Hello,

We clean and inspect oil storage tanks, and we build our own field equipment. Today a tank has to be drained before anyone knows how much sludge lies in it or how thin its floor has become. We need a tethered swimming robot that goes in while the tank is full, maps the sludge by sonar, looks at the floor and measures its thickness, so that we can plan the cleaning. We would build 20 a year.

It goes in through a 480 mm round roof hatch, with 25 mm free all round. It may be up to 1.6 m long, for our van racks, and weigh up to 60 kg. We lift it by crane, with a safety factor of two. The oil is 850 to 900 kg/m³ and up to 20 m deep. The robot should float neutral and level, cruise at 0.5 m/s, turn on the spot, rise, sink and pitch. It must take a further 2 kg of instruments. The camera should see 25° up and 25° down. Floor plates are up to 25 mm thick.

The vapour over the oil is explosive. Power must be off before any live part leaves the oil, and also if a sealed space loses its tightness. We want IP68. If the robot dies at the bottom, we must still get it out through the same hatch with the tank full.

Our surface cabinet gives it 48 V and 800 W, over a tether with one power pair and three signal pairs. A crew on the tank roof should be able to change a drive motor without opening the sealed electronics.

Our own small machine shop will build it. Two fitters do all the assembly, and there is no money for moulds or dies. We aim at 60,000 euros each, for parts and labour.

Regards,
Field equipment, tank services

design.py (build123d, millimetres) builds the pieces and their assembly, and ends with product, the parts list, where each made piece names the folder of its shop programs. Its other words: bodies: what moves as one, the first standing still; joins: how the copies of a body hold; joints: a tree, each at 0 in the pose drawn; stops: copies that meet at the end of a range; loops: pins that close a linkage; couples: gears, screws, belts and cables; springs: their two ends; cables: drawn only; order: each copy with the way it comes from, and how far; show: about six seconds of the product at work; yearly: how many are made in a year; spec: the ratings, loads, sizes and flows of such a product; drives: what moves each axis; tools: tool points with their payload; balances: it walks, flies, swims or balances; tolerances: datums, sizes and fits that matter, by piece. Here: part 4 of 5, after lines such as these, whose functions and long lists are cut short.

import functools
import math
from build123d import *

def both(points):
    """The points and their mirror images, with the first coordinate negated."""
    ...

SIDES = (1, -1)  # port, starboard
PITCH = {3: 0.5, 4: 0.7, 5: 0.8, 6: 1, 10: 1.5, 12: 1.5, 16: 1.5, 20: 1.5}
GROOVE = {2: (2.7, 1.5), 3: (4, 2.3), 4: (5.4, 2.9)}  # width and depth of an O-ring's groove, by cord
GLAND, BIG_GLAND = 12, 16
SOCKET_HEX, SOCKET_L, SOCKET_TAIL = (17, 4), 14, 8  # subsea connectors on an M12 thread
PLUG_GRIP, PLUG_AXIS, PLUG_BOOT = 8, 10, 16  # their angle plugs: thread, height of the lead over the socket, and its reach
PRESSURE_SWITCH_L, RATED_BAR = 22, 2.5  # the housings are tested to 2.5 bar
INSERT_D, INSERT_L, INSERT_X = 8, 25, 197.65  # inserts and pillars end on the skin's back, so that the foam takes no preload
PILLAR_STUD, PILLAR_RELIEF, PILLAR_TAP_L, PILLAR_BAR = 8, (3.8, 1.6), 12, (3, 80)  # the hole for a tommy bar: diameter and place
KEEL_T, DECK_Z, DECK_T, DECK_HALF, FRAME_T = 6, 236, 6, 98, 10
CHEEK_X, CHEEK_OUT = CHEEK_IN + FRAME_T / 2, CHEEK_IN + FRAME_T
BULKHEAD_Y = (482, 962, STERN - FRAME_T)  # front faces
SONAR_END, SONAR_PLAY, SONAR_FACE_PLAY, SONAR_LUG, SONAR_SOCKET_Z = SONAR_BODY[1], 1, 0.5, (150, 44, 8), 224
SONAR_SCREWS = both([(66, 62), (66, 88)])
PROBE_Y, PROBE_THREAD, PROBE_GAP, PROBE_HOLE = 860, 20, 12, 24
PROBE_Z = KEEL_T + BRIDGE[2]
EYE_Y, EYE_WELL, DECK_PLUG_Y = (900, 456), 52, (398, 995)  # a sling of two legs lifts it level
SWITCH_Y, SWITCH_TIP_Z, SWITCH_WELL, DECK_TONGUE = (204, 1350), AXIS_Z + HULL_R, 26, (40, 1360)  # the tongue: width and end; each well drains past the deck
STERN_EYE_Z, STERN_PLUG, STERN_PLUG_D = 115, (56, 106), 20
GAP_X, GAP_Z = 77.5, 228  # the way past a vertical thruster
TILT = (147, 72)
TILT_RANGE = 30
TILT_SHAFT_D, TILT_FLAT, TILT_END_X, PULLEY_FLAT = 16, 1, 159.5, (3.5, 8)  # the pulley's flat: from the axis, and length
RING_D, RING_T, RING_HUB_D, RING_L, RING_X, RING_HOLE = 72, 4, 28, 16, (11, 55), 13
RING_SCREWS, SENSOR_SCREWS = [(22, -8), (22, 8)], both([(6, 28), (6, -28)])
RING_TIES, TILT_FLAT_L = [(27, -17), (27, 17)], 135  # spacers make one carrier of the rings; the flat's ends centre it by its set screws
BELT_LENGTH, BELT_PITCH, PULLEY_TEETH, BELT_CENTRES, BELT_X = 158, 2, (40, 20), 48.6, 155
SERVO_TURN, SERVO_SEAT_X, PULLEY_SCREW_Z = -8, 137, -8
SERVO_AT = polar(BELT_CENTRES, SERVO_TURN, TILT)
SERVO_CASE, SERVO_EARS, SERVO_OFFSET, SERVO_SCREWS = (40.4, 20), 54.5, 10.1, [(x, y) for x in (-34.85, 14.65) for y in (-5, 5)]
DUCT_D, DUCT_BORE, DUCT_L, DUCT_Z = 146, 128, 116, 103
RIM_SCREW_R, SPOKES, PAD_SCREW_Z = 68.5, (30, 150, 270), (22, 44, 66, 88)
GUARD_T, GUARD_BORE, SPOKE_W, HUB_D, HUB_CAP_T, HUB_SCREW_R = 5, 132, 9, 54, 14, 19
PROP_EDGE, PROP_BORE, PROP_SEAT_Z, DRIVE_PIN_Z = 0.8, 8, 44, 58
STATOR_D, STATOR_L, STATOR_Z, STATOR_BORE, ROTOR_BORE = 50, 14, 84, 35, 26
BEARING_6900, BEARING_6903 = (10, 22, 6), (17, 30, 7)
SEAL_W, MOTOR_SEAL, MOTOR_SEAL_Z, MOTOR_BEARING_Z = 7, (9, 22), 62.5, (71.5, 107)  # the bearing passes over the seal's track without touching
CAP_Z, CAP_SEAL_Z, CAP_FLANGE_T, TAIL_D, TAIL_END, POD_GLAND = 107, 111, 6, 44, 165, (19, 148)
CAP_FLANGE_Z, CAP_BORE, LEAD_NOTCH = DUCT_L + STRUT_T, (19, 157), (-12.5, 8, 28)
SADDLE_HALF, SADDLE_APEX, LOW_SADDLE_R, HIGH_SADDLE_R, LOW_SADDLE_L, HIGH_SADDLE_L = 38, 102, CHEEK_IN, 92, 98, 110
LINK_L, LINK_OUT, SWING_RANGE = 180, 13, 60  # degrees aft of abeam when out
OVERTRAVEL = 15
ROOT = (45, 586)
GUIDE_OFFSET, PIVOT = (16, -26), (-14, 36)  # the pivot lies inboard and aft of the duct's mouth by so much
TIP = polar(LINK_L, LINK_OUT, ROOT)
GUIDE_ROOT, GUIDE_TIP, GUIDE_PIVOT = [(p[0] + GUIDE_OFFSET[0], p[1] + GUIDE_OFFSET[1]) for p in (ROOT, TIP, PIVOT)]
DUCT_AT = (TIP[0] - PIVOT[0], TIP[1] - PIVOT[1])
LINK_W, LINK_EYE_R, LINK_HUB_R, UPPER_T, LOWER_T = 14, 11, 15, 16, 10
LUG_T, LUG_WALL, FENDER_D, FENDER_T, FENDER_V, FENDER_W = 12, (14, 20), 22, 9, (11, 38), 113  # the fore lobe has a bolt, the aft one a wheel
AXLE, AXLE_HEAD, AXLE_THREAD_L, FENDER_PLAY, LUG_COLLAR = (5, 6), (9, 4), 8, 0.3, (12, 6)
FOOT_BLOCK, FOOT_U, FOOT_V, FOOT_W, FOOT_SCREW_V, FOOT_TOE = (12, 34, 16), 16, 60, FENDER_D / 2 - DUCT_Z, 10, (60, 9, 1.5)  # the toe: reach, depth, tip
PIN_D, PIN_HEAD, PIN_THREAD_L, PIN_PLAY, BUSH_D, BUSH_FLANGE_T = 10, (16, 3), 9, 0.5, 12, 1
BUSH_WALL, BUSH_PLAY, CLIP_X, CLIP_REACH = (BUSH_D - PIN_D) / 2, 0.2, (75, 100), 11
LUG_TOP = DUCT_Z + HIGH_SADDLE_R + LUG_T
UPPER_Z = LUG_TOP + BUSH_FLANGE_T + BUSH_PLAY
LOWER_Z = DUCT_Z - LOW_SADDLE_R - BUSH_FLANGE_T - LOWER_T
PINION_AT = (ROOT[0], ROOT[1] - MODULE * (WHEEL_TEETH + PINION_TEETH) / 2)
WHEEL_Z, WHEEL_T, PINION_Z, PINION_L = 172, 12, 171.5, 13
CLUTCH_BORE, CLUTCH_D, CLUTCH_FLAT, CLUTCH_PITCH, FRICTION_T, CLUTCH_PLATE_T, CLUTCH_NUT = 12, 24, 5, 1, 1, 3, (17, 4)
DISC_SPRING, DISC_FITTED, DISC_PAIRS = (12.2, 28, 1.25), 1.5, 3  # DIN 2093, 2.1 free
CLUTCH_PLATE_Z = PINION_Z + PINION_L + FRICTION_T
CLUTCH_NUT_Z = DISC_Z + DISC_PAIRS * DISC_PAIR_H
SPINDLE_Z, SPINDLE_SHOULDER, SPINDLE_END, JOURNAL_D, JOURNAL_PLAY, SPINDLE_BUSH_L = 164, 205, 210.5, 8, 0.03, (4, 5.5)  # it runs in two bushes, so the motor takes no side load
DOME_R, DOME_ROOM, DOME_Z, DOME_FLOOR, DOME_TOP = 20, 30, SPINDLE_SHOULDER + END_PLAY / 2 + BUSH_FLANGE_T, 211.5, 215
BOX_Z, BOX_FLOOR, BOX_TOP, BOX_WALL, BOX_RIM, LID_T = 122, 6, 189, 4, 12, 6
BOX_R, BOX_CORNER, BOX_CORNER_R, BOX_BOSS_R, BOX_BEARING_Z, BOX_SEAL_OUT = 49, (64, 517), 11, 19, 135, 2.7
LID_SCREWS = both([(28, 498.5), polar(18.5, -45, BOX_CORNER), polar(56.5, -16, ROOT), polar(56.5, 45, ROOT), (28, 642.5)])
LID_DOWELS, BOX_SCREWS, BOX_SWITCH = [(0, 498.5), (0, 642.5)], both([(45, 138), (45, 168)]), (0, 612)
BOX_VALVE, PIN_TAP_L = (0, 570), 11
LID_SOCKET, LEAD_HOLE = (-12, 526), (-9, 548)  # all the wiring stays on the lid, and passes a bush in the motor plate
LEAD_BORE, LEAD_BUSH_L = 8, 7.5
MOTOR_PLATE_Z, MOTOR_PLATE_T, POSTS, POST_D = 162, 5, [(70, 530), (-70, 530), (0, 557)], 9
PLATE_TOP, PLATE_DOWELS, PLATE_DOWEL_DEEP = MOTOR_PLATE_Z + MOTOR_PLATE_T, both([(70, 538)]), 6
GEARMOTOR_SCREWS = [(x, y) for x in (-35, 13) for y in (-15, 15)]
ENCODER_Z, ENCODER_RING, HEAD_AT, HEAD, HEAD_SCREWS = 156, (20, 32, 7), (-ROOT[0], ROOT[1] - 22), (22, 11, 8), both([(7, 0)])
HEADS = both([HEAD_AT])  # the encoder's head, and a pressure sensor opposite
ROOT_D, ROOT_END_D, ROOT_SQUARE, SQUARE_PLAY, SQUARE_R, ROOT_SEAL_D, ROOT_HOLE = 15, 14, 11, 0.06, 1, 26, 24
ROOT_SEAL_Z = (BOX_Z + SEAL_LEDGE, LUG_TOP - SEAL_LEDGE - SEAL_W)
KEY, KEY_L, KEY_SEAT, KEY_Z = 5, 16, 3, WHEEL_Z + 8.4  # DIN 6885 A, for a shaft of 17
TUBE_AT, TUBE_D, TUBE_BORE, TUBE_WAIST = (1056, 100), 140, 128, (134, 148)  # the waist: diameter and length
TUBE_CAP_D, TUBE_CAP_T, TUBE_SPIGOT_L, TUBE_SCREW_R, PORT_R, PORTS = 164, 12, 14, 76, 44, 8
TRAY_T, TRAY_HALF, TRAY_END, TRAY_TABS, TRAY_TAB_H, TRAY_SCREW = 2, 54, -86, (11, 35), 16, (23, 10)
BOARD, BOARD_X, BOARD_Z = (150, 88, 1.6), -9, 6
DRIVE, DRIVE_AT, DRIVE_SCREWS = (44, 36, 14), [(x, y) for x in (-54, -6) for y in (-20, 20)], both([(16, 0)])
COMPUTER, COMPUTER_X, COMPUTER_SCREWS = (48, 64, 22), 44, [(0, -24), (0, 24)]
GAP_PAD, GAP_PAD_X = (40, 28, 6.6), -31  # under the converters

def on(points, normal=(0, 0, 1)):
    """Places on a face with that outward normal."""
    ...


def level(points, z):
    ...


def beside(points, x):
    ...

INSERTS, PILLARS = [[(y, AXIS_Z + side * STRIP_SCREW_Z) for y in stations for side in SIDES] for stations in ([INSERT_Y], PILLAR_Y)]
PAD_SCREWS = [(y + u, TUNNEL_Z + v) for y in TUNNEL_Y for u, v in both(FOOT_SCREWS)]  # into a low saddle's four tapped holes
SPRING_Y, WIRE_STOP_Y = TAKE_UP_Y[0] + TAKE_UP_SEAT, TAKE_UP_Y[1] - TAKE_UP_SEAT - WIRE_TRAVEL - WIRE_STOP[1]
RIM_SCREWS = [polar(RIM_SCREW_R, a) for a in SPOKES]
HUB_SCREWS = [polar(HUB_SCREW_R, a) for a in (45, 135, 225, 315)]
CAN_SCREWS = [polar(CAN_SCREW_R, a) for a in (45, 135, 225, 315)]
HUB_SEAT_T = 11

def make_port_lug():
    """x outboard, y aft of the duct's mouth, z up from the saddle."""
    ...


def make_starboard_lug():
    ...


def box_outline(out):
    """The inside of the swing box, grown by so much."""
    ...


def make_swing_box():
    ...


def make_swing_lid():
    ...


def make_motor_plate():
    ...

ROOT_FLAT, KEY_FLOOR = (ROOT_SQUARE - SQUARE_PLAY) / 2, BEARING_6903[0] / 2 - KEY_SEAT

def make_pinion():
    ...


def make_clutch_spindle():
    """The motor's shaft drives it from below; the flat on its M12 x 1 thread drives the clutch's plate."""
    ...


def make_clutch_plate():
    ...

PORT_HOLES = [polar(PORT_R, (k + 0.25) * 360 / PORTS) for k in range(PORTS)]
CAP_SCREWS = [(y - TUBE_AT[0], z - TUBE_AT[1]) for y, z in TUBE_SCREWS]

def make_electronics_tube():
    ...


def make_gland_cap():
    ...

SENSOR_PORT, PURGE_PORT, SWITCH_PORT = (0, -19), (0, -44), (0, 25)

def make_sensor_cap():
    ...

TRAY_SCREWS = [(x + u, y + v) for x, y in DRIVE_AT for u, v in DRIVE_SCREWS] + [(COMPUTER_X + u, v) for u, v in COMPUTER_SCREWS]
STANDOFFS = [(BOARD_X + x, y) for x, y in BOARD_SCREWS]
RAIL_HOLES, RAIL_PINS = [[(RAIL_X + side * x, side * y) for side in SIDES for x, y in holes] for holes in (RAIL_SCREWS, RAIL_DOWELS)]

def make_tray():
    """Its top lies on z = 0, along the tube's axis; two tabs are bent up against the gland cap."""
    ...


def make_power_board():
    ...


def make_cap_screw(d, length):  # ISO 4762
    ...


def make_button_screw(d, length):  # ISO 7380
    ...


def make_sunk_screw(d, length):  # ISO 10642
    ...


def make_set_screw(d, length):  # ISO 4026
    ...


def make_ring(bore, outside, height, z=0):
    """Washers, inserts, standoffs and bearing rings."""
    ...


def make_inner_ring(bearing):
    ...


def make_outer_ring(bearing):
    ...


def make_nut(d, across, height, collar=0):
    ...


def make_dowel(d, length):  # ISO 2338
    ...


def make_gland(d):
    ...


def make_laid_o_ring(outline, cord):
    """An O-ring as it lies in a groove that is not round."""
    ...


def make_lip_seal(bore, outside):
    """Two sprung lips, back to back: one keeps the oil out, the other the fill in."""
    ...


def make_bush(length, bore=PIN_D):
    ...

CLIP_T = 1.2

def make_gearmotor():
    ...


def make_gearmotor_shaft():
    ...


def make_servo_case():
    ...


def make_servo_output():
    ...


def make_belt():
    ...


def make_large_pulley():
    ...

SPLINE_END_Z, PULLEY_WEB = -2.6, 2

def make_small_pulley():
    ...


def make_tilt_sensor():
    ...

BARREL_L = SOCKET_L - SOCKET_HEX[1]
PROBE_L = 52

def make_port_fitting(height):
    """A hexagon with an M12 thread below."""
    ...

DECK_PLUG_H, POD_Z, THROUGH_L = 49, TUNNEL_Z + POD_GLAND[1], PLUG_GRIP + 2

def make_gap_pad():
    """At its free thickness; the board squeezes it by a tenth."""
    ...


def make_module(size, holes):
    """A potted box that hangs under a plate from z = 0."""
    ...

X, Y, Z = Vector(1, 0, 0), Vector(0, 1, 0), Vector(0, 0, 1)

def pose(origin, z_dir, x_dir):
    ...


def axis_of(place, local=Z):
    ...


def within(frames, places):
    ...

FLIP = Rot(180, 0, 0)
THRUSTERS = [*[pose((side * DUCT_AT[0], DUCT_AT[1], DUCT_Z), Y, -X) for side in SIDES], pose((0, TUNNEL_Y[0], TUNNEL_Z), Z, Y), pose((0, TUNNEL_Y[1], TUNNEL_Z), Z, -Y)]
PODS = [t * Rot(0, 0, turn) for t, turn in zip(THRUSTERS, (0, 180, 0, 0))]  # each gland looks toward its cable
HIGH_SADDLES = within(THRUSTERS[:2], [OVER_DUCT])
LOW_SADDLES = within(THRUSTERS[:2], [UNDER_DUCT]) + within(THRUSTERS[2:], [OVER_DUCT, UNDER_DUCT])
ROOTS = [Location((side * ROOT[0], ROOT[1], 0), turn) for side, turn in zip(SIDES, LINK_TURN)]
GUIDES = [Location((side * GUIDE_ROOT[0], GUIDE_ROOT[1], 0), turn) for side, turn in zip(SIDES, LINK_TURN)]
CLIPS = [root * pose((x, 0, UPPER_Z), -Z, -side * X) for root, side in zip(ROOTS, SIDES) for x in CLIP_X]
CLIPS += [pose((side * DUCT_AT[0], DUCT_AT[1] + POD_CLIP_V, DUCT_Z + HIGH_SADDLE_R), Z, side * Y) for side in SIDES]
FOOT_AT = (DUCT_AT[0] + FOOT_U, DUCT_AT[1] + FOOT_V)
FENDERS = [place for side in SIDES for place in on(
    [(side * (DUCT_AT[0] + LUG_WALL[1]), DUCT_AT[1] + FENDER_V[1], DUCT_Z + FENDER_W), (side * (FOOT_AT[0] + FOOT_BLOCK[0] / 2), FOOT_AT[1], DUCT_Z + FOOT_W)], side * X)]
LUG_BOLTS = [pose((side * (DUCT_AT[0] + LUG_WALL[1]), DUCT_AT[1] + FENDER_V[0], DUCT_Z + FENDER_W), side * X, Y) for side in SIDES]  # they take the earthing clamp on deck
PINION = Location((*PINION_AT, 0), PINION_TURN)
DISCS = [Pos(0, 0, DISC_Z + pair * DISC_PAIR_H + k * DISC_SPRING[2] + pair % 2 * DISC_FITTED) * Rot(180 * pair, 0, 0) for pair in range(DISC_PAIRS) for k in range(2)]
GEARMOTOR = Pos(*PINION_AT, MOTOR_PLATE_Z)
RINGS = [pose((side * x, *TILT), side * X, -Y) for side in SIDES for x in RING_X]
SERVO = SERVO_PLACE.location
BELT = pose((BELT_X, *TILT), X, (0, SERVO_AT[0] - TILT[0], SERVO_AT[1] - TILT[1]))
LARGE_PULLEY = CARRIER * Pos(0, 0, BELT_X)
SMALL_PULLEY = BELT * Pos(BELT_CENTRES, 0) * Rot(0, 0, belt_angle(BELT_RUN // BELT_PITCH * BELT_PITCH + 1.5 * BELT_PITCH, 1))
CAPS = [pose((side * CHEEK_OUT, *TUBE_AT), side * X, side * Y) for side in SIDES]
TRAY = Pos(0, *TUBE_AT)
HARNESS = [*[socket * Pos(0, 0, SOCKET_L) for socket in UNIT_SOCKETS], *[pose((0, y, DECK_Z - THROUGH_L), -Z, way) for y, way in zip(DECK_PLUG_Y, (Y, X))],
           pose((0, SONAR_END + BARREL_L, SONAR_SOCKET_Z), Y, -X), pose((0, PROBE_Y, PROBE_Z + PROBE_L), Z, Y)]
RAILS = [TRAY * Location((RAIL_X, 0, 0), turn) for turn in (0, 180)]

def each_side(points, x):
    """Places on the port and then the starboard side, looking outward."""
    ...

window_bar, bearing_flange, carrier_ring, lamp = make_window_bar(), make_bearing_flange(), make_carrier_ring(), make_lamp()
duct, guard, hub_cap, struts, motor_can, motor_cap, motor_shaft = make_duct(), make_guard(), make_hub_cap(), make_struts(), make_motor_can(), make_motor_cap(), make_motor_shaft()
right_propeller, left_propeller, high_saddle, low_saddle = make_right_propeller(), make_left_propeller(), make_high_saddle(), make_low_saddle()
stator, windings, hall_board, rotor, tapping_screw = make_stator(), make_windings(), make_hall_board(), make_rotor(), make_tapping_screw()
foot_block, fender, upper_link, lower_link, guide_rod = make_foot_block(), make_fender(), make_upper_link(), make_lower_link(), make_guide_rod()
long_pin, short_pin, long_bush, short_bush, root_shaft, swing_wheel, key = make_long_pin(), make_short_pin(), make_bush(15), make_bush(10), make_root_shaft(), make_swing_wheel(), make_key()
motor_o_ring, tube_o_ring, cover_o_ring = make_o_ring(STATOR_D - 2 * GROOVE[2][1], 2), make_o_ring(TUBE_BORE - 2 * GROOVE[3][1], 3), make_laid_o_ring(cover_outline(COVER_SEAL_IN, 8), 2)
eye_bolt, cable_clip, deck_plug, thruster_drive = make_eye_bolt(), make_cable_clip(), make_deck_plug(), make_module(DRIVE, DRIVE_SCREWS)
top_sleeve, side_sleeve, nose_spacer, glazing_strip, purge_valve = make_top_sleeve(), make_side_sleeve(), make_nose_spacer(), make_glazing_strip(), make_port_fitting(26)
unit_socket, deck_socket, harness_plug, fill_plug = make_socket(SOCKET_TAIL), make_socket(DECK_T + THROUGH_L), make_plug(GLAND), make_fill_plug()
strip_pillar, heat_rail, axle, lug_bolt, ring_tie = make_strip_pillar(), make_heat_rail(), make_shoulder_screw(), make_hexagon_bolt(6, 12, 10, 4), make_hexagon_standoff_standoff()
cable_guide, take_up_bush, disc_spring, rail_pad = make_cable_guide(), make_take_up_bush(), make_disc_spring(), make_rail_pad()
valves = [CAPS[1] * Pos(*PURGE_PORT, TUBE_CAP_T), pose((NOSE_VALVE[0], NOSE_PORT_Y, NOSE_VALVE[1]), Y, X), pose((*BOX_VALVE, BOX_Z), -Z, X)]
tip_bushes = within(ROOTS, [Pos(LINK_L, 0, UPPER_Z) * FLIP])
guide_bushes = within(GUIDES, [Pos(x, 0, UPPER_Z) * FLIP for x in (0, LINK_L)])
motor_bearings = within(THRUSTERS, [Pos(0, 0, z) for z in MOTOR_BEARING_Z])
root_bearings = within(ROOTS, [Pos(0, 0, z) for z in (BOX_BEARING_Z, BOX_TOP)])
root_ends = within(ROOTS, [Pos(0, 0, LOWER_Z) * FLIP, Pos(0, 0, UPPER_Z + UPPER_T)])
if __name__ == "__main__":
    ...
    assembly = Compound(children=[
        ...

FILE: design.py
        *[place * lamp for place in RINGS[1::2]],  # Lamp
        *[place * make_button_screw(3, 8) for place in within(RINGS, on(level(RING_SCREWS, RING_T)))],  # Ring screw
        *[place * ring_tie for place in within(RINGS[0::2], on(level(RING_TIES, RING_T)))],  # Ring tie
        *[place * make_button_screw(3, 8) for ring, z, way in zip(RINGS, (0, RING_T) * 2, (-Z, Z) * 2) for place in within([ring], on(level(RING_TIES, z), way))],  # Tie screw
        RINGS[1] * Pos(0, 0, RING_T) * make_tilt_sensor(),  # Tilt sensor-1
        *[RINGS[1] * place * make_button_screw(3, 8) for place in on(level(SENSOR_SCREWS[:2], 0), -Z)],  # Sensor screw
        SERVO * make_servo_case(),  # Servo case-1
        SERVO * make_servo_output(),  # Servo output-1
        *[SERVO * place * make_ring(3.2, 7, 0.5) for place in on(level(SERVO_SCREWS, 2.5))],  # Servo washer
        *[SERVO * place * make_button_screw(3, 8) for place in on(level(SERVO_SCREWS, 3))],  # Servo screw
        SMALL_PULLEY * make_small_pulley(),  # Servo pulley-1
        SMALL_PULLEY * Pos(0, 0, SPLINE_END_Z + PULLEY_WEB) * make_button_screw(3, 6),  # Spline screw-1
        LARGE_PULLEY * make_large_pulley(),  # Tilt pulley-1
        LARGE_PULLEY * pose((PULLEY_FLAT[0] + 5, 0, PULLEY_SCREW_Z), X, Y) * make_set_screw(4, 5),  # Pulley set screw-1
        BELT * make_belt(),  # Tilt belt-1
        # thrusters
        *[t * duct for t in THRUSTERS],  # Duct
        *[t * guard for t in THRUSTERS],  # Guard
        *[place * make_cap_screw(4, 12) for place in within(THRUSTERS, on(level(RIM_SCREWS, -GUARD_T), -Z))],  # Guard screw
        *[t * Pos(0, 0, -GUARD_T) * FLIP * hub_cap for t in THRUSTERS],  # Hub cap
        *[place * tapping_screw for place in within(THRUSTERS, on(level(HUB_SCREWS, -GUARD_T - HUB_SEAT_T), -Z))],  # Hub screw
        *[t * right_propeller for t in THRUSTERS[0::2]],  # Right propeller
        *[t * left_propeller for t in THRUSTERS[1::2]],  # Left propeller
        *[t * Pos(0, 0, PROP_SEAT_Z) * FLIP * make_ring(6.4, 12, 1.6) for t in THRUSTERS],  # Propeller washer
        *[t * Pos(0, 0, PROP_SEAT_Z - 1.6) * FLIP * make_nut(6, 10, 5.2, 1.8) for t in THRUSTERS],  # Propeller nut
        *[t * pose((-10, 0, DRIVE_PIN_Z), X, Y) * make_dowel(3, 20) for t in THRUSTERS],  # Drive pin
        *[t * Pos(0, 0, DUCT_L) * struts for t in THRUSTERS],  # Struts
        *[place * make_cap_screw(4, 16) for place in within(THRUSTERS, on(level(RIM_SCREWS, CAP_FLANGE_Z)))],  # Strut screw
        *[t * motor_can for t in THRUSTERS],  # Motor can
        *[p * motor_cap for p in PODS],  # Motor cap
        *[place * make_cap_screw(3, 20) for place in within(THRUSTERS, on(level(CAN_SCREWS, CAP_FLANGE_Z + CAP_FLANGE_T)))],  # Can screw
        *[t * Pos(0, 0, CAP_SEAL_Z) * motor_o_ring for t in THRUSTERS],  # Motor O-ring
        *[p * pose((POD_GLAND[0], 0, POD_GLAND[1]), X, Y) * make_gland(GLAND) for p in PODS[2:]],  # Motor gland
        *[t * Pos(0, 0, TAIL_END) * fill_plug for t in THRUSTERS],  # Fill plug
        *[t * motor_shaft for t in THRUSTERS],  # Motor shaft
        *[t * Pos(0, 0, STATOR_Z) * stator for t in THRUSTERS],  # Stator
        *[t * Pos(0, 0, STATOR_Z) * windings for t in THRUSTERS],  # Windings
        *[p * Pos(0, 0, STATOR_Z) * hall_board for p in PODS],  # Hall board
        *[t * Pos(0, 0, STATOR_Z) * rotor for t in THRUSTERS],  # Rotor
        *[place * make_outer_ring(BEARING_6900) for place in motor_bearings],  # Motor bearing outer
        *[place * make_inner_ring(BEARING_6900) for place in motor_bearings],  # Motor bearing inner
        *[t * Pos(0, 0, MOTOR_SEAL_Z) * make_lip_seal(*MOTOR_SEAL) for t in THRUSTERS],  # Motor seal
        *[place * high_saddle for place in HIGH_SADDLES],  # High saddle
        *[place * low_saddle for place in LOW_SADDLES],  # Low saddle
        *[place * make_sunk_screw(4, 25) for place in within(HIGH_SADDLES, [Pos(0, v, HIGH_SADDLE_R) for v in PAD_SCREW_Z[2:]])],  # High saddle screw
        *[place * make_sunk_screw(4, 16) for place in within(LOW_SADDLES, [Pos(0, v, LOW_SADDLE_R) for v in PAD_SCREW_Z])],  # Low saddle screw
        *[place * make_sunk_screw(4, 16) for place in each_side(PAD_SCREWS, CHEEK_OUT)],  # Tunnel screw
        Pos(*DUCT_AT, DUCT_Z + HIGH_SADDLE_R) * make_port_lug(),  # Port lug-1
        Pos(-DUCT_AT[0], DUCT_AT[1], DUCT_Z + HIGH_SADDLE_R) * make_starboard_lug(),  # Starboard lug-1
        *[place * make_sunk_screw(4, 40) for place in within(HIGH_SADDLES, [Pos(0, v, HIGH_SADDLE_R + LUG_T) for v in PAD_SCREW_Z[:2]])],  # Lug screw
        *[Pos(x, y, DUCT_Z - LOW_SADDLE_R) * foot_block for x, y in both([FOOT_AT])],  # Foot block
        *[pose((x, y + v * FOOT_SCREW_V, DUCT_Z - LOW_SADDLE_R - FOOT_BLOCK[2]), -Z, X) * make_sunk_screw(4, 25) for x, y in both([FOOT_AT]) for v in SIDES],  # Foot screw
        *[place * Pos(0, 0, FENDER_PLAY / 2) * fender for place in FENDERS],  # Fender
        *[place * axle for place in FENDERS],  # Fender screw
        *[place * make_ring(6.4, *LUG_COLLAR) for place in LUG_BOLTS],  # Lug collar
        *[place * Pos(0, 0, LUG_COLLAR[1]) * lug_bolt for place in LUG_BOLTS],  # Lug bolt
        # links
        *[r * Pos(0, 0, UPPER_Z) * upper_link for r in ROOTS],  # Upper link
        *[r * Pos(0, 0, LOWER_Z) * lower_link for r in ROOTS],  # Lower link
        *[g * Pos(0, 0, UPPER_Z) * guide_rod for g in GUIDES],  # Guide rod
        *[place * long_bush for place in tip_bushes + guide_bushes],  # Long bush
        *[r * Pos(LINK_L, 0, LOWER_Z + LOWER_T) * short_bush for r in ROOTS],  # Short bush
        *[Pos(place.position.X, place.position.Y, LUG_TOP) * long_pin for place in tip_bushes + guide_bushes],  # Long pin
        *[r * Pos(LINK_L, 0, DUCT_Z - LOW_SADDLE_R) * FLIP * short_pin for r in ROOTS],  # Short pin
        *[place * cable_clip for place in CLIPS],  # Cable clip
        *[place * Pos(0, 0, 2 * CLIP_T) * make_button_screw(4, 8) for place in CLIPS],  # Clip screw
        *[place * make_ring(4.3, 20, 1.25) for place in root_ends],  # Root washer
        *[place * Pos(0, 0, 1.25) * make_button_screw(4, 10) for place in root_ends],  # Root screw
        # swing drive
        Location() * make_swing_box(),  # Swing box-1
        Location() * make_swing_lid(),  # Swing lid-1
        Pos(0, 0, BOX_TOP - GROOVE[2][1] + 1) * make_laid_o_ring(box_outline(BOX_SEAL_OUT), 2),  # Box O-ring-1
        *[place * make_cap_screw(4, 12) for place in on(level(LID_SCREWS, BOX_TOP + LID_T))],  # Lid screw
        *[place * make_dowel(4, 14) for place in on(level(LID_DOWELS, BOX_TOP - BOX_RIM + 2))],  # Lid dowel
        *[place * make_cap_screw(5, 16) for place in on([(x, BULKHEAD_Y[0], z) for x, z in BOX_SCREWS], -Y)],  # Box screw
        *[r * root_shaft for r in ROOTS],  # Root shaft
        *[r * Pos(KEY_FLOOR, 0, KEY_Z) * key for r in ROOTS],  # Key
        *[r * Pos(0, 0, WHEEL_Z) * swing_wheel for r in ROOTS],  # Swing wheel
        *[place * make_outer_ring(BEARING_6903) for place in root_bearings],  # Root bearing outer
        *[place * make_inner_ring(BEARING_6903) for place in root_bearings],  # Root bearing inner
        *[place * make_lip_seal(ROOT_D, ROOT_SEAL_D) for place in within(ROOTS, [Pos(0, 0, z) for z in ROOT_SEAL_Z])],  # Root seal
        Pos(0, 0, MOTOR_PLATE_Z) * make_motor_plate(),  # Motor plate-1
        *[place * make_button_screw(4, 12) for place in on(level(POSTS, MOTOR_PLATE_Z), -Z)],  # Post screw
        *[place * make_dowel(3, 10) for place in on(level(PLATE_DOWELS, PLATE_TOP + PLATE_DOWEL_DEEP), -Z)],  # Plate dowel
        GEARMOTOR * make_gearmotor(),  # Gearmotor-1
        PINION * Pos(0, 0, MOTOR_PLATE_Z) * make_gearmotor_shaft(),  # Gearmotor shaft-1
        *[GEARMOTOR * place * make_button_screw(4, 10) for place in on(level(GEARMOTOR_SCREWS, MOTOR_PLATE_T))],  # Gearmotor screw
        PINION * Pos(0, 0, PINION_Z) * make_pinion(),  # Pinion-1
        PINION * make_clutch_spindle(),  # Clutch spindle-1
        *[PINION * Pos(0, 0, z) * make_ring(DISC_SPRING[0], CLUTCH_D, FRICTION_T) for z in (PINION_Z - FRICTION_T, PINION_Z + PINION_L)],  # Friction washer
        PINION * Pos(0, 0, CLUTCH_PLATE_Z) * make_clutch_plate(),  # Clutch plate-1
        *[PINION * place * disc_spring for place in DISCS],  # Clutch spring
        *[PINION * Pos(0, 0, CLUTCH_NUT_Z + k * CLUTCH_NUT[1]) * make_nut(CLUTCH_BORE, *CLUTCH_NUT) for k in range(2)],  # Clutch nut

        Pos(*PINION_AT, PLATE_TOP) * make_bush(SPINDLE_BUSH_L[0], CLUTCH_BORE),  # Plate bush-1
        Pos(*LEAD_HOLE, PLATE_TOP) * make_bush(LEAD_BUSH_L, LEAD_BORE),  # Lead bush-1
        Pos(*PINION_AT, DOME_Z) * FLIP * make_bush(SPINDLE_BUSH_L[1], JOURNAL_D),  # Lid bush-1
        ROOTS[1] * Pos(0, 0, ENCODER_Z) * make_ring(*ENCODER_RING),  # Encoder ring-1
        Pos(*HEADS[0], MOTOR_PLATE_Z) * make_module(HEAD, HEAD_SCREWS),  # Encoder head-1
        Pos(*HEADS[1], MOTOR_PLATE_Z) * make_module(HEAD, HEAD_SCREWS),  # Box sensor-1
        *[Pos(*head, PLATE_TOP) * Pos(p) * make_button_screw(3, 10) for head in HEADS for p in HEAD_SCREWS],  # Encoder screw
        # electronics
        pose((0, *TUBE_AT), X, Y) * make_electronics_tube(),  # Electronics tube-1
        CAPS[0] * make_gland_cap(),  # Gland cap-1
        CAPS[1] * make_sensor_cap(),  # Sensor cap-1
        *[cap * Pos(0, 0, -TUBE_SPIGOT_L / 2) * tube_o_ring for cap in CAPS],  # Tube O-ring
        *[place * make_cap_screw(5, 16) for place in within(CAPS, on(level(CAP_SCREWS, TUBE_CAP_T / 2)))],  # Tube screw
        *[CAPS[0] * place * make_gland(GLAND) for place in on(level(PORT_HOLES, TUBE_CAP_T))],  # Tube gland
        CAPS[0] * Pos(0, 0, TUBE_CAP_T) * make_gland(BIG_GLAND),  # Tether gland-1
        CAPS[1] * Pos(*SENSOR_PORT, TUBE_CAP_T) * make_port_fitting(18),  # Pressure sensor-1
        *[place * purge_valve for place in valves],  # Purge valve
        TRAY * make_tray(),  # Tray-1
        *[TRAY * place * make_button_screw(4, 8) for place in on(beside(both([TRAY_SCREW]), CHEEK_OUT - TRAY_T), -X)],  # Tray screw
        *[TRAY * Pos(x, y, -TRAY_T) * make_ring(3, 4.2, BOARD_Z + TRAY_T) for x, y in STANDOFFS],  # Standoff
        *[place * heat_rail for place in RAILS],  # Heat rail
        *[place * rail_pad for place in RAILS],  # Rail pad
        *[TRAY * place * make_dowel(3, 10) for place in on(level(RAIL_PINS, -TRAY_T))],  # Rail dowel
        *[TRAY * place * make_button_screw(3, 8) for place in on(level(RAIL_HOLES, -TRAY_T), -Z)],  # Rail screw
        TRAY * Pos(GAP_PAD_X, 0, 0) * make_gap_pad(),  # Gap pad-1
        TRAY * Pos(BOARD_X, 0, BOARD_Z) * make_power_board(),  # Power board-1
        *[TRAY * place * make_button_screw(3, 6) for place in on(level(STANDOFFS, BOARD_Z + BOARD[2]))],  # Board screw
        *[TRAY * Pos(x, y, -TRAY_T) * thruster_drive for x, y in DRIVE_AT],  # Thruster drive
        TRAY * Pos(COMPUTER_X, 0, -TRAY_T) * make_module(COMPUTER, COMPUTER_SCREWS),  # Computer-1
        *[TRAY * place * make_button_screw(3, 6) for place in on(level(TRAY_SCREWS, 0))],  # Module screw
    ])


# ---------------------------------------------------------------- product


def copies(name, count, first=1):
    return [f"{name}-{k}" for k in range(first, first + count)]


def share(name, count, k):
    """The copies of a piece that belong to the k-th of several like groups."""
    return copies(name, count, k * count + 1)


def made(material, finish, *names):
    return {name: {"folder": name.lower().replace(" ", "_").replace("-", "_"), "material": material, "finish": finish} for name in names}


def bought(what, *names, **more):
    return {name: {"bought": what, **more} for name in names}


def fasteners(what, *names):
    return bought(what, *names, material="stainless steel 316", finish="stainless steel")


def thread(d, start, end, male=False, pitch=None):
    return {"male": male, "d": d, "pitch": pitch or PITCH[d], "from": list(start), "to": list(end)}


def stud(d, low, high, pitch=None):
    return thread(d, (0, 0, low), (0, 0, high), True, pitch)


def tapped_in(points, z, d, depth):
    return [thread(d, (x, y, z), (x, y, z + depth)) for x, y in points]


def put(names, way=None, travel=30, **more):
    return {"put": [names] if isinstance(names, str) else names, **({"from": [round(v, 4) for v in way], "travel": travel} if way else {}), **more}


def group(name, *steps):
    return {"group": name, "steps": list(steps)}


def bearing(name, k):
    return [f"{name} bearing outer-{k}", f"{name} bearing inner-{k}"]


def point(place, x=0, y=0, z=0):
    return [round(v, 3) for v in (place * Pos(x, y, z)).position]


SIDE_NAMES = ("port", "starboard")
THRUSTER_NAMES = (*SIDE_NAMES, "fore", "aft")
WHEEL_NAMES = [f"{side} {height} fender" for side in SIDE_NAMES for height in ("upper", "lower")]
PROPELLERS = ("Right propeller-1", "Left propeller-1", "Right propeller-2", "Left propeller-2")
TOP_FLOATS = [f"{name} float" for name in ("Nose", "Fore", "Middle", "Lifting", "Aft", "Tail")]
SIDE_FLOATS = [[f"{side.title()} {name} float" for name in ("fore", "wedge", "aft", "stern")] for side in SIDE_NAMES]
ALUMINIUM, SHEET, STAINLESS = "aluminium 6061-T6", "aluminium 5052-H32", "stainless steel 316"
BRIGHT, BLACK = "#e4e6e8 aluminium", "#1c1c1e paint"
MOTOR = "frameless brushless motor 48 V 4.4 A, 0.42 N m, 50 x 14, bore 26, with Hall board"
GEARMOTOR_NAME = "self-locking worm gear motor 24 V 0.6 A, 10 rpm, 3.5 N m, holds 10 N m, shaft 8 mm"
SERVO_NAME = "hobby servo standard 55 g, metal gears, 1 N m"
ENCODER_NAME = "absolute magnetic ring encoder 32 x 20, 5 V, SSI"
PLUG = {"material": "brass and FKM", "finish": "black plastic"}
BUSH = {"material": "carbon-filled PEEK", "finish": "dark grey plastic"}
FKM = {"material": "rubber FKM", "finish": "black rubber"}

PIECES = {
    **made(ALUMINIUM, "#303133 paint", "Keel"),
    **made(ALUMINIUM, "#303133 aluminium", "Deck", "Fore cheek", "Aft cheek", "Bulkhead"),
    **made("brass C360", "brass", "Carrier ring"),
    **made(STAINLESS, BLACK, "Trim weight"),
    **made("foam", "#8a8c8f plastic", *TOP_FLOATS, *SIDE_FLOATS[0], *SIDE_FLOATS[1]),  # rigid closed-cell PVC foam of 150 kg/m3, sealed with antistatic paint
    **made(ALUMINIUM, "aluminium", "Top sleeve", "Side sleeve", "Nose spacer", "Strip pillar", "Heat rail", "Probe bridge", "Take-up tube"),
    **made(SHEET, BLACK, "Upper skin", "Port fore skin", "Starboard fore skin", "Port aft skin", "Starboard aft skin"),
    **made(ALUMINIUM, BLACK, "Fore strip", "Aft strip", "Swing box", "Swing lid", "Electronics tube", "Gland cap", "Sensor cap"),
    **made("aluminium A356", "#e4e6e8 paint", "Nose housing"),
    **made(ALUMINIUM, BRIGHT, "Port cover", "Starboard cover", "Bearing flange", "Tilt shaft", "Duct", "Struts", "Motor can", "Motor cap", "High saddle", "Low saddle",
           "Port lug", "Starboard lug", "Foot block", "Upper link", "Lower link", "Guide rod", "Motor plate"),
    **made(ALUMINIUM, "#77786c aluminium", "Window bar"),
    **made("aluminium 7075-T6", "#6a6a62 aluminium", "Swing wheel"),
    **made(SHEET, "aluminium", "Tray"),
    **made(STAINLESS, "stainless steel", "Root shaft", "Long pin", "Short pin"),
    **made("stainless steel 420", "stainless steel", "Motor shaft"),
    **made("alloy steel 42CrMo4", "blackened steel", "Pinion", "Clutch spindle", "Clutch plate"),
    **made("PA12", "#161617 plastic", "Brow", "Brow cap", "Guard", "Hub cap", "Right propeller", "Left propeller"),  # carbon-filled, against static charge
    **made("acetal (POM)", "white plastic", "Fender", "Take-up bush"),
    **made("acetal (POM)", "black plastic", "Cable guide"),
    "Harness guide": {"folder": "cable_guide", "material": "acetal (POM)", "finish": "white plastic"},
    **made("stainless steel 304", "stainless steel", "Take-up spring"),
    **made("FR4", "green", "Power board"),
    **fasteners("ISO10642 M5x16", "Keel screw", "Weight screw", "Deck screw", "Nose screw", "Bridge screw"),
    **fasteners("ISO10642 M5x20", "Bulkhead screw"),
    **fasteners("ISO10642 M5x40", "Nose top screw"),
    **fasteners("ISO10642 M4x12", "Sonar screw", "Brow cap screw"),
    **fasteners("ISO10642 M4x16", "Low saddle screw", "Cable guide screw", "Tunnel screw"),
    **fasteners("ISO10642 M4x25", "High saddle screw", "Foot screw"),
    **fasteners("ISO10642 M4x40", "Lug screw"),
    **fasteners("ISO10642 M3x10", "Flange screw"),
    **fasteners("ISO10642 M3x16", "Bar screw"),
    **bought("ISO10642 M3x16", "Strip screw", material=STAINLESS, finish="black steel"),
    **fasteners("ISO4762 M5x16", "Box screw", "Tube screw"),
    **fasteners("ISO4762 M5x25", "Top float screw"),
    **fasteners("ISO4762 M5x90", "Side float screw"),
    **fasteners("ISO4762 M4x12", "Cover screw", "Guard screw", "Lid screw"),
    **fasteners("ISO4762 M4x16", "Strut screw"),
    **bought("ISO4762 M4x20", "Brow screw", material=STAINLESS, finish="black steel"),
    **fasteners("ISO4762 M3x20", "Can screw"),
    **fasteners("ISO7380 M4x8", "Tray screw", "Clip screw"),
    **fasteners("ISO7380 M4x10", "Root screw", "Gearmotor screw"),
    **fasteners("ISO7380 M4x12", "Post screw"),
    **fasteners("ISO7380 M3x6", "Board screw", "Module screw", "Spline screw"),
    **fasteners("ISO7380 M3x8", "Ring screw", "Sensor screw", "Servo screw", "Tie screw", "Rail screw"),
    **fasteners("ISO7380 M3x10", "Encoder screw"),
    **fasteners("ISO4017 M6x12", "Lug bolt"),
    **fasteners("ISO4026 M4x6", "Ring set screw"),
    **fasteners("ISO4026 M4x5", "Pulley set screw"),
    **fasteners("TAPPING 3.5x22", "Hub screw"),
    **fasteners("ISO7040 M6", "Propeller nut"),
    **fasteners("ISO4035 M10", "Eye nut"),
    **fasteners("ISO2338 3x20", "Drive pin"),
    **fasteners("ISO2338 4x14", "Lid dowel", "Ledge dowel"),
    **fasteners("ISO2338 3x10", "Plate dowel", "Rail dowel"),
    **fasteners("ISO7089 M6", "Propeller washer"),
    **fasteners("ISO7089 M3", "Servo washer"),
    **fasteners("large washer ISO7093 M5, 15 x 1", "Float washer"),
    **fasteners("mudguard washer 4.3 x 20 x 1.25", "Root washer"),
    **fasteners("parallel key DIN6885 A 5 x 5 x 16", "Key"),
    **bought("bonded threaded bush for foam, M3, 8 x 25", "Strip insert", material="brass", finish="brass", grams=9, threads=tapped_in([(0, 0)], 0, 3, -INSERT_L)),
    **bought("shoulder screw 5 x 6, M4, stainless", "Fender screw", material=STAINLESS, finish="stainless steel", grams=3.4, threads=[stud(4, -AXLE_THREAD_L, 0)]),
    **bought("aluminium round spacer M6 x 6, plain, outside 12", "Lug collar", material="aluminium", finish="aluminium", grams=1.3),
    **bought("hexagon standoff M3 x 40, female-female, 5.5 across flats, brass", "Ring tie", material="brass", finish="nickel", grams=8.16, threads=tapped_in([(0, 0)], 0, 3, 8) + tapped_in([(0, 0)], 40, 3, -8)),
    **bought("screw plug M12 x 1.5 with captive FKM seal, hexagon socket 6", "Fill plug", material=STAINLESS, finish="stainless steel", grams=15, threads=[stud(GLAND, -12, 0)]),
    **bought("friction washer 12.2 x 24 x 1", "Friction washer", material="sintered bronze", finish="bronze", grams=2.4),
    **bought("disc spring DIN 2093, 28 x 12.2 x 1.25, 2.1 free, 2080 N", "Clutch spring", material="spring steel 51CrV4", finish="black steel", grams=4.9),
    **bought("thin panel nut M12x1, hexagon 17, 4 thick, brass", "Clutch nut", material="brass", finish="nickel", grams=5, threads=[thread(CLUTCH_BORE, (0, 0, 0), (0, 0, CLUTCH_NUT[1]), pitch=CLUTCH_PITCH)]),
    **bought("swaged stop for wire rope 2 mm", "Wire stop", material=STAINLESS, finish="stainless steel", grams=1.5),
    **bought("swaged eye for wire rope 2 mm", "Wire eye", material=STAINLESS, finish="stainless steel", grams=6),
    **bought("self-adhesive thermal gap pad 40 x 28 x 6.6, 3 W/m K", "Gap pad", material="silicone", finish="grey rubber", grams=20),
    **bought("self-adhesive thermal gap pad 140 x 8 x 2.5, faced with slippery film, 5 W/m K", "Rail pad", material="silicone", finish="grey rubber", grams=9),
    **bought("cable P-clip 6 mm, 10 wide, for M4, nylon", "Cable clip", material="nylon", finish="black plastic", grams=0.6),
    **bought("INSERT M4x8", "Brow insert"),
    **bought("STANDOFF M3x8", "Standoff"),
    **bought("eye bolt DIN580 M10, 230 kg, stainless A2", "Lifting eye", material="stainless steel 304", finish="stainless steel", grams=93, threads=[stud(10, -17, 0)]),
    **bought("GLAND M12", "Motor gland", "Tube gland", material="brass", finish="nickel"),
    **bought("GLAND M16", "Tether gland", material="brass", finish="nickel"),
    **bought("BEARING 6900", "Tilt bearing outer", "Tilt bearing inner", "Motor bearing outer", "Motor bearing inner"),
    **bought("BEARING 6903", "Root bearing outer", "Root bearing inner"),
    **bought("ORING 47x2", "Motor O-ring", **FKM),
    **bought("ORING 123.4x3", "Tube O-ring", **FKM),
    **bought("O-ring 172 x 2, FKM, laid in its groove", "Cover O-ring", **FKM),
    **bought("O-ring 178 x 2, FKM, laid in its groove", "Box O-ring", **FKM),
    **bought("O-ring 215 x 4, FKM, laid in its groove", "Window O-ring", **FKM),
    **bought("self-adhesive rubber strip 4 x 1.5, FKM 80 Shore A, 268 long", "Glazing strip", grams=3, **FKM),
    **bought("rotary shaft seal 9 x 22 x 7, two opposed sprung lips, 5 bar, FKM", "Motor seal", grams=4.6, **FKM),
    **bought("rotary shaft seal 15 x 26 x 7, two opposed sprung lips, 5 bar, FKM", "Root seal", grams=5.5, **FKM),
    **bought("flanged plain bush 10 x 12 x 15, flange 18, conductive plastic", "Long bush", grams=1, **BUSH),
    **bought("flanged plain bush 10 x 12 x 10, flange 18, conductive plastic", "Short bush", grams=0.7, **BUSH),
    **bought("flanged plain bush 12 x 14 x 4, flange 20, plastic", "Plate bush", grams=0.5, **BUSH),
    **bought("flanged plain bush 8 x 10 x 5.5, flange 15, plastic", "Lid bush", grams=0.4, **BUSH),
    **bought("flanged nylon cable bush 8 x 10 x 7.5, flange 15", "Lead bush", material="nylon", finish="black plastic", grams=0.4),
    **bought("toughened glass pane 269 x 126.5 x 8, thickness ground to 0.05, bronze tint", "Window", material="glass", finish="clear", grams=680),
    **bought(MOTOR, "Stator", material="laminated silicon steel", finish="steel", grams=69),
    **bought(MOTOR, "Windings", material="copper, potted", finish="copper", grams=43),
    **bought(MOTOR, "Hall board", material="glass-epoxy board", finish="green", grams=2),
    **bought(MOTOR, "Rotor", material="steel ring with neodymium magnets", finish="nickel", grams=49),
    **bought(GEARMOTOR_NAME, "Gearmotor", material="zinc alloy", finish="zinc alloy", grams=390, threads=tapped_in(GEARMOTOR_SCREWS, 0, 4, -6)),
    **bought(GEARMOTOR_NAME, "Gearmotor shaft", material="steel", finish="steel", grams=19),
    **bought(ENCODER_NAME, "Encoder ring", material="steel with a magnetised rim", finish="black steel", grams=28),
    **bought(ENCODER_NAME, "Encoder head", material="potted electronics", finish="blue plastic", grams=4, threads=tapped_in(HEAD_SCREWS, 0, 3, -6)),
    **bought("pressure and humidity sensor, RS-485, 5 V 0.1 W", "Box sensor", material="potted electronics", finish="blue plastic", grams=4, threads=tapped_in(HEAD_SCREWS, 0, 3, -6)),
    **bought(SERVO_NAME, "Servo case", material="pa6, glass-filled", finish="black plastic", grams=54),
    **bought(SERVO_NAME, "Servo output", material="brass", finish="brass", grams=1.2, threads=tapped_in([(0, 0)], 15.4, 3, -5.8)),
    **bought("timing pulley GT2, 20 teeth, 6 mm belt, 25-tooth servo spline", "Servo pulley", material="aluminium 6061", finish="aluminium", grams=3),
    **bought("timing pulley GT2, 40 teeth, 6 mm belt, bore 8, one set screw", "Tilt pulley", material="aluminium 6061", finish="aluminium", grams=15, threads=[thread(4, (4, 0, PULLEY_SCREW_Z), (9, 0, PULLEY_SCREW_Z))]),
    **bought("timing belt round-tooth 2 mm, 6 wide, endless, 158 long, 79 teeth", "Tilt belt", material="rubber", finish="black rubber", grams=1.2, flexible=True),
    **bought("full-HD camera module 5 V 1.5 W", "Camera", material="aluminium", finish="#8c8d88 aluminium", grams=28, threads=[t for side in SIDES for t in tapped_in(RING_SCREWS, side * RING_X[0], 3, -6 * side)]),
    **bought("dimmable LED lamp 24 V 5 W", "Lamp", material="aluminium", finish="aluminium", grams=30, threads=tapped_in(RING_SCREWS, 0, 3, -6)),
    **bought("inclinometer with pressure and humidity sensor, RS-485, 5 V 0.2 W", "Tilt sensor", material="potted electronics", finish="white plastic", grams=22, threads=tapped_in(SENSOR_SCREWS[:2], 0, 3, 6)),
    **bought("multibeam imaging sonar, 130 degrees, polyurethane face, 24 V 15 W", "Sonar", material="aluminium", finish="#161617 plastic", grams=850,
             threads=[*tapped_in(SONAR_SCREWS, DECK_Z, 4, -SONAR_LUG[2]), thread(GLAND, *[(0, SONAR_END + y, SONAR_SOCKET_Z) for y in (0, BARREL_L)], True)]),
    **bought("ultrasonic immersion thickness probe 5 MHz, M20 x 1.5, 24 V 1 W", "Thickness probe", material=STAINLESS, finish="stainless steel", grams=120,
             threads=[stud(PROBE_THREAD, PROBE_GAP - PROBE_Z, 0), stud(GLAND, PROBE_L - BARREL_L, PROBE_L)]),
    **bought("subsea bulkhead socket, 3 poles 20 A and 7 poles 3 A, keyed, M12", "Unit socket", material="brass", finish="nickel", grams=22, threads=[stud(GLAND, -SOCKET_TAIL, 0), stud(GLAND, SOCKET_HEX[1], SOCKET_L)]),
    **bought("subsea feed-through, wet at both ends, 3 poles 20 A and 7 poles 3 A, keyed, M12", "Deck socket", material="brass", finish="nickel", grams=27,
             threads=[stud(GLAND, -DECK_T - THROUGH_L, 0), stud(GLAND, SOCKET_HEX[1], SOCKET_L)]),
    **bought("subsea angle plug, moulded on its lead, 3 poles 20 A and 7 poles 3 A, keyed, M12", "Harness plug", grams=16, threads=tapped_in([(0, 0)], 0, GLAND, -PLUG_GRIP), **PLUG),
    **bought("tall subsea angle plug, moulded on its lead, 3 poles 20 A and 7 poles 3 A, keyed, M12", "Deck plug", grams=24, threads=tapped_in([(0, 0)], 0, GLAND, -PLUG_GRIP), **PLUG),
    **bought("subsea feed-through, wet at both ends, 2 poles 25 A and 6 poles 3 A, keyed, M20 x 1.5", "Tether socket", material="brass", finish="brass", grams=120, threads=[stud(STERN_PLUG_D, -FRAME_T - THROUGH_L, 0)]),
    **bought("subsea angle plug, moulded on two leads, 2 poles 25 A and 6 poles 3 A, keyed, M20", "Tether plug", grams=35, threads=tapped_in([(0, 0)], 0, STERN_PLUG_D, -PLUG_GRIP), **PLUG),
    **bought("subsea T-plug, moulded on two leads, 2 poles 3 A, keyed, M12", "Loop plug", grams=17, threads=tapped_in([(0, 0)], 0, GLAND, -PLUG_GRIP), **PLUG),
    **bought("subsea angle plug, moulded on its lead, 2 poles 3 A, keyed, M12", "End plug", grams=15, threads=tapped_in([(0, 0)], 0, GLAND, -PLUG_GRIP), **PLUG),
    **bought("optical level switch, two-wire for series wiring, conducts in oil, intrinsically safe, stem 53, M12", "Submergence switch", material=STAINLESS, finish="black steel", grams=45,
             threads=[stud(GLAND, -DECK_T - THROUGH_L, 0)]),
    **bought("subsea pressure switch, sealed reference, dry contact that opens under 1.8 bar, M12", "Pressure switch", material=STAINLESS, finish="stainless steel", grams=35,
             threads=[stud(GLAND, -10, 0), stud(GLAND, PRESSURE_SWITCH_L - BARREL_L, PRESSURE_SWITCH_L)]),
    **bought("depth and differential pressure sensor 5 V, M12", "Pressure sensor", material=STAINLESS, finish="stainless steel", grams=35, threads=[stud(GLAND, -10, 0)]),
    **bought("nitrogen purge and test valve, M12", "Purge valve", material="brass", finish="brass", grams=45, threads=[stud(GLAND, -10, 0)]),
    **bought("brushless servo drive 48 V 15 A, Hall inputs, CAN", "Thruster drive", material="potted electronics", finish="blue plastic", grams=45, threads=tapped_in(DRIVE_SCREWS, 0, 3, -6)),
    **bought("computer with tether modem, CAN and attitude unit, 5 V 8 W", "Computer", material="aluminium", finish="black aluminium", grams=110, threads=tapped_in(COMPUTER_SCREWS, 0, 3, -6)),
}


def planned(names, threads):
    for name in names:
        PIECES[name]["threads"] = threads


planned(["Long pin", "Short pin"], [stud(6, -PIN_THREAD_L, -2)])
planned(["Strip pillar"], [stud(5, -PILLAR_STUD, -PILLAR_RELIEF[1])])
planned(["Deck"], tapped_in([(0, y) for y in DECK_PLUG_Y + SWITCH_Y], 0, GLAND, DECK_T))
planned(["Bulkhead"], tapped_in([STERN_PLUG], 0, STERN_PLUG_D, FRAME_T))
planned(["Fore cheek"], tapped_in(PILLARS[:2], 0, 5, FRAME_T))
planned(["Aft cheek"], tapped_in(PILLARS[2:], 0, 5, FRAME_T))
planned(["Low saddle"], tapped_in(both([PIVOT]), LOW_SADDLE_R, 6, -10))
planned(["Port lug"], tapped_in([PIVOT, GUIDE_PIVOT], LUG_T, 6, -LUG_T))
planned(["Starboard lug"], tapped_in([(-x, y) for x, y in (PIVOT, GUIDE_PIVOT)], LUG_T, 6, -LUG_T))
planned(["Swing lid"], tapped_in(both([GUIDE_ROOT]), LUG_TOP, 6, -PIN_TAP_L) + tapped_in([LID_SOCKET], BOX_TOP, GLAND, LID_T))


def rotor_copies(k):
    return [f"{name}-{k + 1}" for name in ("Motor shaft", "Rotor", "Drive pin", "Propeller washer", "Propeller nut")] + [PROPELLERS[k], *share("Motor bearing inner", 2, k)]


def pod_clip(k):
    return [f"{name}-{2 * len(CLIP_X) + k + 1}" for name in ("Cable clip", "Clip screw")]


def pod_copies(k):
    single = ("Duct", "Guard", "Hub cap", "Struts", "Motor can", "Motor cap", "Motor O-ring", "Unit socket", "Harness plug", "Fill plug", "Stator", "Windings", "Hall board", "Motor seal",
              "High saddle", "Low saddle", "Foot block", "Lug collar", "Lug bolt", "Long pin", "Short pin")
    several = {"Guard screw": 3, "Hub screw": 4, "Strut screw": 3, "Can screw": 4, "Motor bearing outer": 2, "High saddle screw": 2, "Low saddle screw": 4, "Lug screw": 2, "Foot screw": 2, "Fender screw": 2}
    return [f"{name}-{k + 1}" for name in single] + [c for name, count in several.items() for c in share(name, count, k)] + [f"{SIDE_NAMES[k].title()} lug-1", f"Long pin-{2 * k + 4}", *pod_clip(k)]


def link_copies(k):
    single = ("Root shaft", "Key", "Swing wheel", "Upper link", "Lower link", "Long bush", "Short bush")
    several = {"Root washer": 2, "Root screw": 2, "Root bearing inner": 2, "Cable clip": 2, "Clip screw": 2}
    return [f"{name}-{k + 1}" for name in single] + [c for name, count in several.items() for c in share(name, count, k)] + [("Wire stop-1", "Encoder ring-1")[k]]


BODIES = {
    "hull": ["Keel-1"],
    "camera": ["Tilt shaft-1", "Camera-1", "Tilt sensor-1", "Tilt pulley-1", "Pulley set screw-1", *copies("Carrier ring", 4), *copies("Ring set screw", 4), *copies("Lamp", 2),
               *copies("Ring screw", 8), *copies("Ring tie", 4), *copies("Tie screw", 8), *copies("Sensor screw", 2), *copies("Tilt bearing inner", 2)],
    "servo output": ["Servo output-1", "Servo pulley-1", "Spline screw-1"],
    "pinion": ["Gearmotor shaft-1", "Pinion-1", "Clutch spindle-1", "Clutch plate-1", *copies("Clutch spring", len(DISCS)), *copies("Friction washer", 2), *copies("Clutch nut", 2)],
    "wire end": ["Wire stop-2", "Wire eye-1"],
    **{f"{name} link": link_copies(k) for k, name in enumerate(SIDE_NAMES)},
    **{f"{name} guide": [f"Guide rod-{k + 1}", *share("Long bush", 2, k + 1)] for k, name in enumerate(SIDE_NAMES)},
    **{f"{name} thruster": pod_copies(k) for k, name in enumerate(SIDE_NAMES)},
    **{f"{name} rotor": rotor_copies(k) for k, name in enumerate(THRUSTER_NAMES)},
    **{name: [f"Fender-{k + 1}"] for k, name in enumerate(WHEEL_NAMES)},
}


def hinge(name, on_body, moves, at, axis, span=None):
    return {"name": name, "type": "hinge", "on": on_body, "moves": moves, "at": list(at), "axis": [round(v) for v in axis], **({"range": span} if span else {})}


JOINTS = [
    hinge("camera tilt", "hull", "camera", (0, *TILT), -X, [-TILT_RANGE, TILT_RANGE]),
    hinge("tilt servo", "hull", "servo output", (BELT_X, *SERVO_AT), -X),
    hinge("swing pinion", "hull", "pinion", (*PINION_AT, WHEEL_Z), Z),
    *[joint for side, name in zip(SIDES, SIDE_NAMES) for joint in (
        hinge(f"{name} swing", "hull", f"{name} link", (side * ROOT[0], ROOT[1], BOX_TOP), side * Z, [-OVERTRAVEL, SWING_RANGE]),
        hinge(f"{name} guide root", "hull", f"{name} guide", (side * GUIDE_ROOT[0], GUIDE_ROOT[1], UPPER_Z), side * Z),
        hinge(f"{name} duct pivot", f"{name} link", f"{name} thruster", (side * TIP[0], TIP[1], UPPER_Z), side * Z))],
    *[hinge(f"{name} propeller", f"{name} thruster" if name in SIDE_NAMES else "hull", f"{name} rotor", point(t, z=STATOR_Z), axis_of(t)) for name, t in zip(THRUSTER_NAMES, THRUSTERS)],
    *[hinge(f"{name} axle", f"{SIDE_NAMES[k // 2]} thruster", name, point(place, z=FENDER_T / 2), X) for k, (name, place) in enumerate(zip(WHEEL_NAMES, FENDERS))],
    {"name": "wire take-up", "type": "slide", "on": "hull", "moves": "wire end", "at": [GAP_X, WIRE_STOP_Y, GAP_Z], "axis": [0, 1, 0]},
]

CHEEK_DOWELS = list(zip(copies("Ledge dowel", 4), ("Fore cheek-1", "Aft cheek-1", "Fore cheek-2", "Aft cheek-2")))
JOINS = [
    *[[insert, f"{floats[0]}-1", "glue"] for k, floats in enumerate(SIDE_FLOATS) for insert in share("Strip insert", 2, k)],
    *[[dowel, cheek, "press"] for dowel, cheek in CHEEK_DOWELS],
    *[[dowel, "Swing lid-1", "press"] for dowel in copies("Plate dowel", 2)],
    ["Lid bush-1", "Swing lid-1", "press"], *[[bush, "Motor plate-1", "press"] for bush in ("Plate bush-1", "Lead bush-1")], ["Gap pad-1", "Tray-1", "glue"],
    *[join for k, rail in enumerate(copies("Heat rail", 2)) for join in ([f"Rail pad-{k + 1}", rail, "glue"], *[[dowel, rail, "press"] for dowel in share("Rail dowel", 2, k)])],
    *[[insert, "Brow cap-1", "press"] for insert in copies("Brow insert", 2)],  # knurled and melted in
    *[[standoff, "Tray-1", "press"] for standoff in copies("Standoff", 4)],  # self-clinching
    *[[dowel, "Swing box-1", "press"] for dowel in copies("Lid dowel", 2)],
    *[[f"Glazing strip-{n}", f"Window bar-{n}", "glue"] for n in (1, 2)],
    ["Encoder ring-1", "Root shaft-2", "glue"],
    ["Servo pulley-1", "Servo output-1", "press"],  # a spline carries the torque, and the screw holds it on
    # A lip seal's rubber rim is 0.2 larger than its seat, and is drawn as fitted
    *[join for n in (1, 2) for join in (
        [f"Tilt bearing outer-{n}", f"Bearing flange-{n}", "press"],
        [f"Long bush-{n}", f"Upper link-{n}", "press"], [f"Short bush-{n}", f"Lower link-{n}", "press"], *[[bush, f"Guide rod-{n}", "press"] for bush in share("Long bush", 2, n)],
        *[[f"Root seal-{2 * n - k}", housing, "press"] for k, housing in enumerate(("Swing lid-1", "Swing box-1"))],
        *[[ring, f"Root shaft-{n}", "press"] for ring in share("Root bearing inner", 2, n - 1)])],
    *[join for n in (1, 2, 3, 4) for join in (
        [f"Stator-{n}", f"Motor can-{n}", "glue"], [f"Rotor-{n}", f"Motor shaft-{n}", "glue"], [f"Motor seal-{n}", f"Motor can-{n}", "press"], [f"Drive pin-{n}", f"Motor shaft-{n}", "press"],
        [f"Motor bearing inner-{2 * n - 1}", f"Motor shaft-{n}", "press"], [f"Motor bearing outer-{2 * n}", f"Motor cap-{n}", "press"])],
]


def thruster_steps(k):
    n, name, aft, gland = k + 1, THRUSTER_NAMES[k], axis_of(THRUSTERS[k]), axis_of(PODS[k], X)
    steps = [
        put(f"Motor can-{n}"), put([f"Stator-{n}", f"Windings-{n}", f"Hall board-{n}"], aft, 45),
        group(f"{name} spindle", put(f"Motor shaft-{n}"), put(f"Rotor-{n}", aft, 40), put(bearing("Motor", 2 * n - 1), -aft, 50)),
        put(f"@{name} spindle", aft, 90), put(f"Motor seal-{n}", -aft, 45), put(f"Struts-{n}", aft, 15),
        group(f"{name} cap", put(f"Motor cap-{n}"), put(bearing("Motor", 2 * n), -aft, 15), put(f"Motor O-ring-{n}", -aft, 15), put(f"Unit socket-{n}" if name in SIDE_NAMES else f"Motor gland-{n - 2}", gland, 25)),
        put(f"@{name} cap", aft, 25), put(share("Can screw", 4, k), aft, 60), put(f"Fill plug-{n}", aft, 20), put(f"Drive pin-{n}", axis_of(THRUSTERS[k], X), 90),
        put(PROPELLERS[k], -aft, 35), put(f"Propeller washer-{n}", -aft, 15), put(f"Propeller nut-{n}", -aft, 15), put(f"Duct-{n}", -aft, 100), put(share("Strut screw", 3, k), aft, 60),
        put(f"Guard-{n}", -aft, 40), put(share("Guard screw", 3, k), -aft, 15), put(f"Hub cap-{n}", -aft, 10), put(share("Hub screw", 4, k), -aft, 30)]
    if name in SIDE_NAMES:
        out = SIDES[k] * X
        steps += [put(f"High saddle-{n}", Z, 20), put(share("High saddle screw", 2, k), Z, 30), put(f"{name.title()} lug-1", Z, 10), put(share("Lug screw", 2, k), Z, 65),
                  *[put(copy, Z, 20) for copy in pod_clip(k)],
                  put(f"Low saddle-{n}", -Z, 20), put(share("Low saddle screw", 4, k), -Z, 20), put(f"Foot block-{n}", -Z, 10), put(share("Foot screw", 2, k), -Z, 30),
                  put([*share("Fender", 2, k), f"Lug collar-{n}"], out, 60), put([*share("Fender screw", 2, k), f"Lug bolt-{n}"], out, 70)]
    else:
        steps += [put(names, axis_of(LOW_SADDLES[i]), 20) for i in (2 * k - 2, 2 * k - 1) for names in (f"Low saddle-{i + 1}", share("Low saddle screw", 4, i))]
    return group(f"{name} thruster", *steps)


def root_steps(k):
    n, along = k + 1, axis_of(ROOTS[k], X)
    return group(f"{SIDE_NAMES[k]} root", put(f"Root shaft-{n}"), put(f"Key-{n}", along, 12), put(f"Swing wheel-{n}", Z, 60), put(bearing("Root", 2 * n), Z, 40),
                 *[put("Encoder ring-1", -Z, 160)] * k, put(bearing("Root", 2 * n - 1), -Z, 140))


def bushed(name, bar, bushes, way, *more):
    return group(name, put(bar), put(bushes, way, 20), *more)


# The ways of the plugs that go in through the frame's windows, from their sockets outward
PLUG_PATHS = {2: [[0, 30, 0], [120, 0, 0]], 4: [[0, 0, -30], [150, 0, 0]], 5: [[0, 0, -10], [0, 60, 0], [0, 0, 80]]}
BOX_LOOP_PATH, FORE_LOOP_PATH, NOSE_LOOP_PATH = [[0, 0, -10], [0, 100, 0], [0, 0, 200]], [[0, 0, -20], [0, 18, 0], [150, 0, 0]], [[0, 30, 0], [-120, 0, 0]]
TETHER_PLUG_PATH = [[0, -10, 0], [0, 0, -35], [0, -15, 0], [150, 0, 0]]


def plugging(k):
    name = f"Harness plug-{k + 1}"
    return put(name, path=PLUG_PATHS[k]) if k in PLUG_PATHS else put(name, axis_of(HARNESS[k]), PLUG_GRIP + 2)


def link_steps(k):
    n, name = k + 1, SIDE_NAMES[k]
    return [bushed(f"{name} lower link", f"Lower link-{n}", f"Short bush-{n}", Z), put(f"@{name} lower link", -Z, 15), put(f"Root washer-{2 * n - 1}", -Z, 5), put(f"Root screw-{2 * n - 1}", -Z, 15),
            bushed(f"{name} upper link", f"Upper link-{n}", f"Long bush-{n}", -Z, put(share("Cable clip", 2, k), -Z, 10), put(share("Clip screw", 2, k), -Z, 20)),
            put(f"@{name} upper link", Z, 20), put(f"Root washer-{2 * n}", Z, 5), put(f"Root screw-{2 * n}", Z, 15)]


def hanging_steps(k):
    n, name = k + 1, SIDE_NAMES[k]
    return [thruster_steps(k), put(f"@{name} thruster", SIDES[k] * X, 120), put(f"Long pin-{n}", Z, 40), put(f"Short pin-{n}", -Z, 30),
            bushed(f"{name} guide", f"Guide rod-{n}", share("Long bush", 2, n), -Z), put(f"@{name} guide", Z, 40), put(share("Long pin", 2, n), Z, 40)]

CLUTCH_STEPS = group("clutch", put("Clutch spindle-1"), *[put(name, Z, 45) for name in (
    "Friction washer-1", "Pinion-1", "Friction washer-2", "Clutch plate-1", *copies("Clutch spring", len(DISCS)), *copies("Clutch nut", 2))])

# The clutch's washers reach over the port wheel's teeth, so the two go into the lid together, in mesh. The drive is wired and run on the open lid; the tub has no lead.
SWING_STEPS = group(
    "swing drive", put("Swing lid-1"), put(["Lid bush-1", "Root seal-2", "Root seal-4", *copies("Plate dowel", 2)], -Z, 50), put("Unit socket-4", Z, 30),
    root_steps(0), CLUTCH_STEPS, group("port gears", put("@port root"), put("@clutch", -Y, 30)), put("@port gears", -Z, 60), root_steps(1), put("@starboard root", -Z, 60),
    group("swing motor", put("Motor plate-1"), put(["Plate bush-1", "Lead bush-1"], Z, 10), put(["Encoder head-1", "Box sensor-1"], -Z, 15), put(copies("Encoder screw", 4), Z, 25),
          put(["Gearmotor-1", "Gearmotor shaft-1"], -Z, 25), put(copies("Gearmotor screw", 4), Z, 25)),
    put("@swing motor", -Z, 180), put(copies("Post screw", 3), -Z, 170),
    group("swing tub", put("Swing box-1"), put(copies("Lid dowel", 2), Z, 15), put("Box O-ring-1", Z, 10), put(["Root seal-1", "Root seal-3"], Z, 70), put(["Pressure switch-2", "Purge valve-3"], -Z, 15)),
    put("@swing tub", -Z, 190), put(copies("Lid screw", len(LID_SCREWS)), Z, 45),
    *link_steps(0), *link_steps(1))
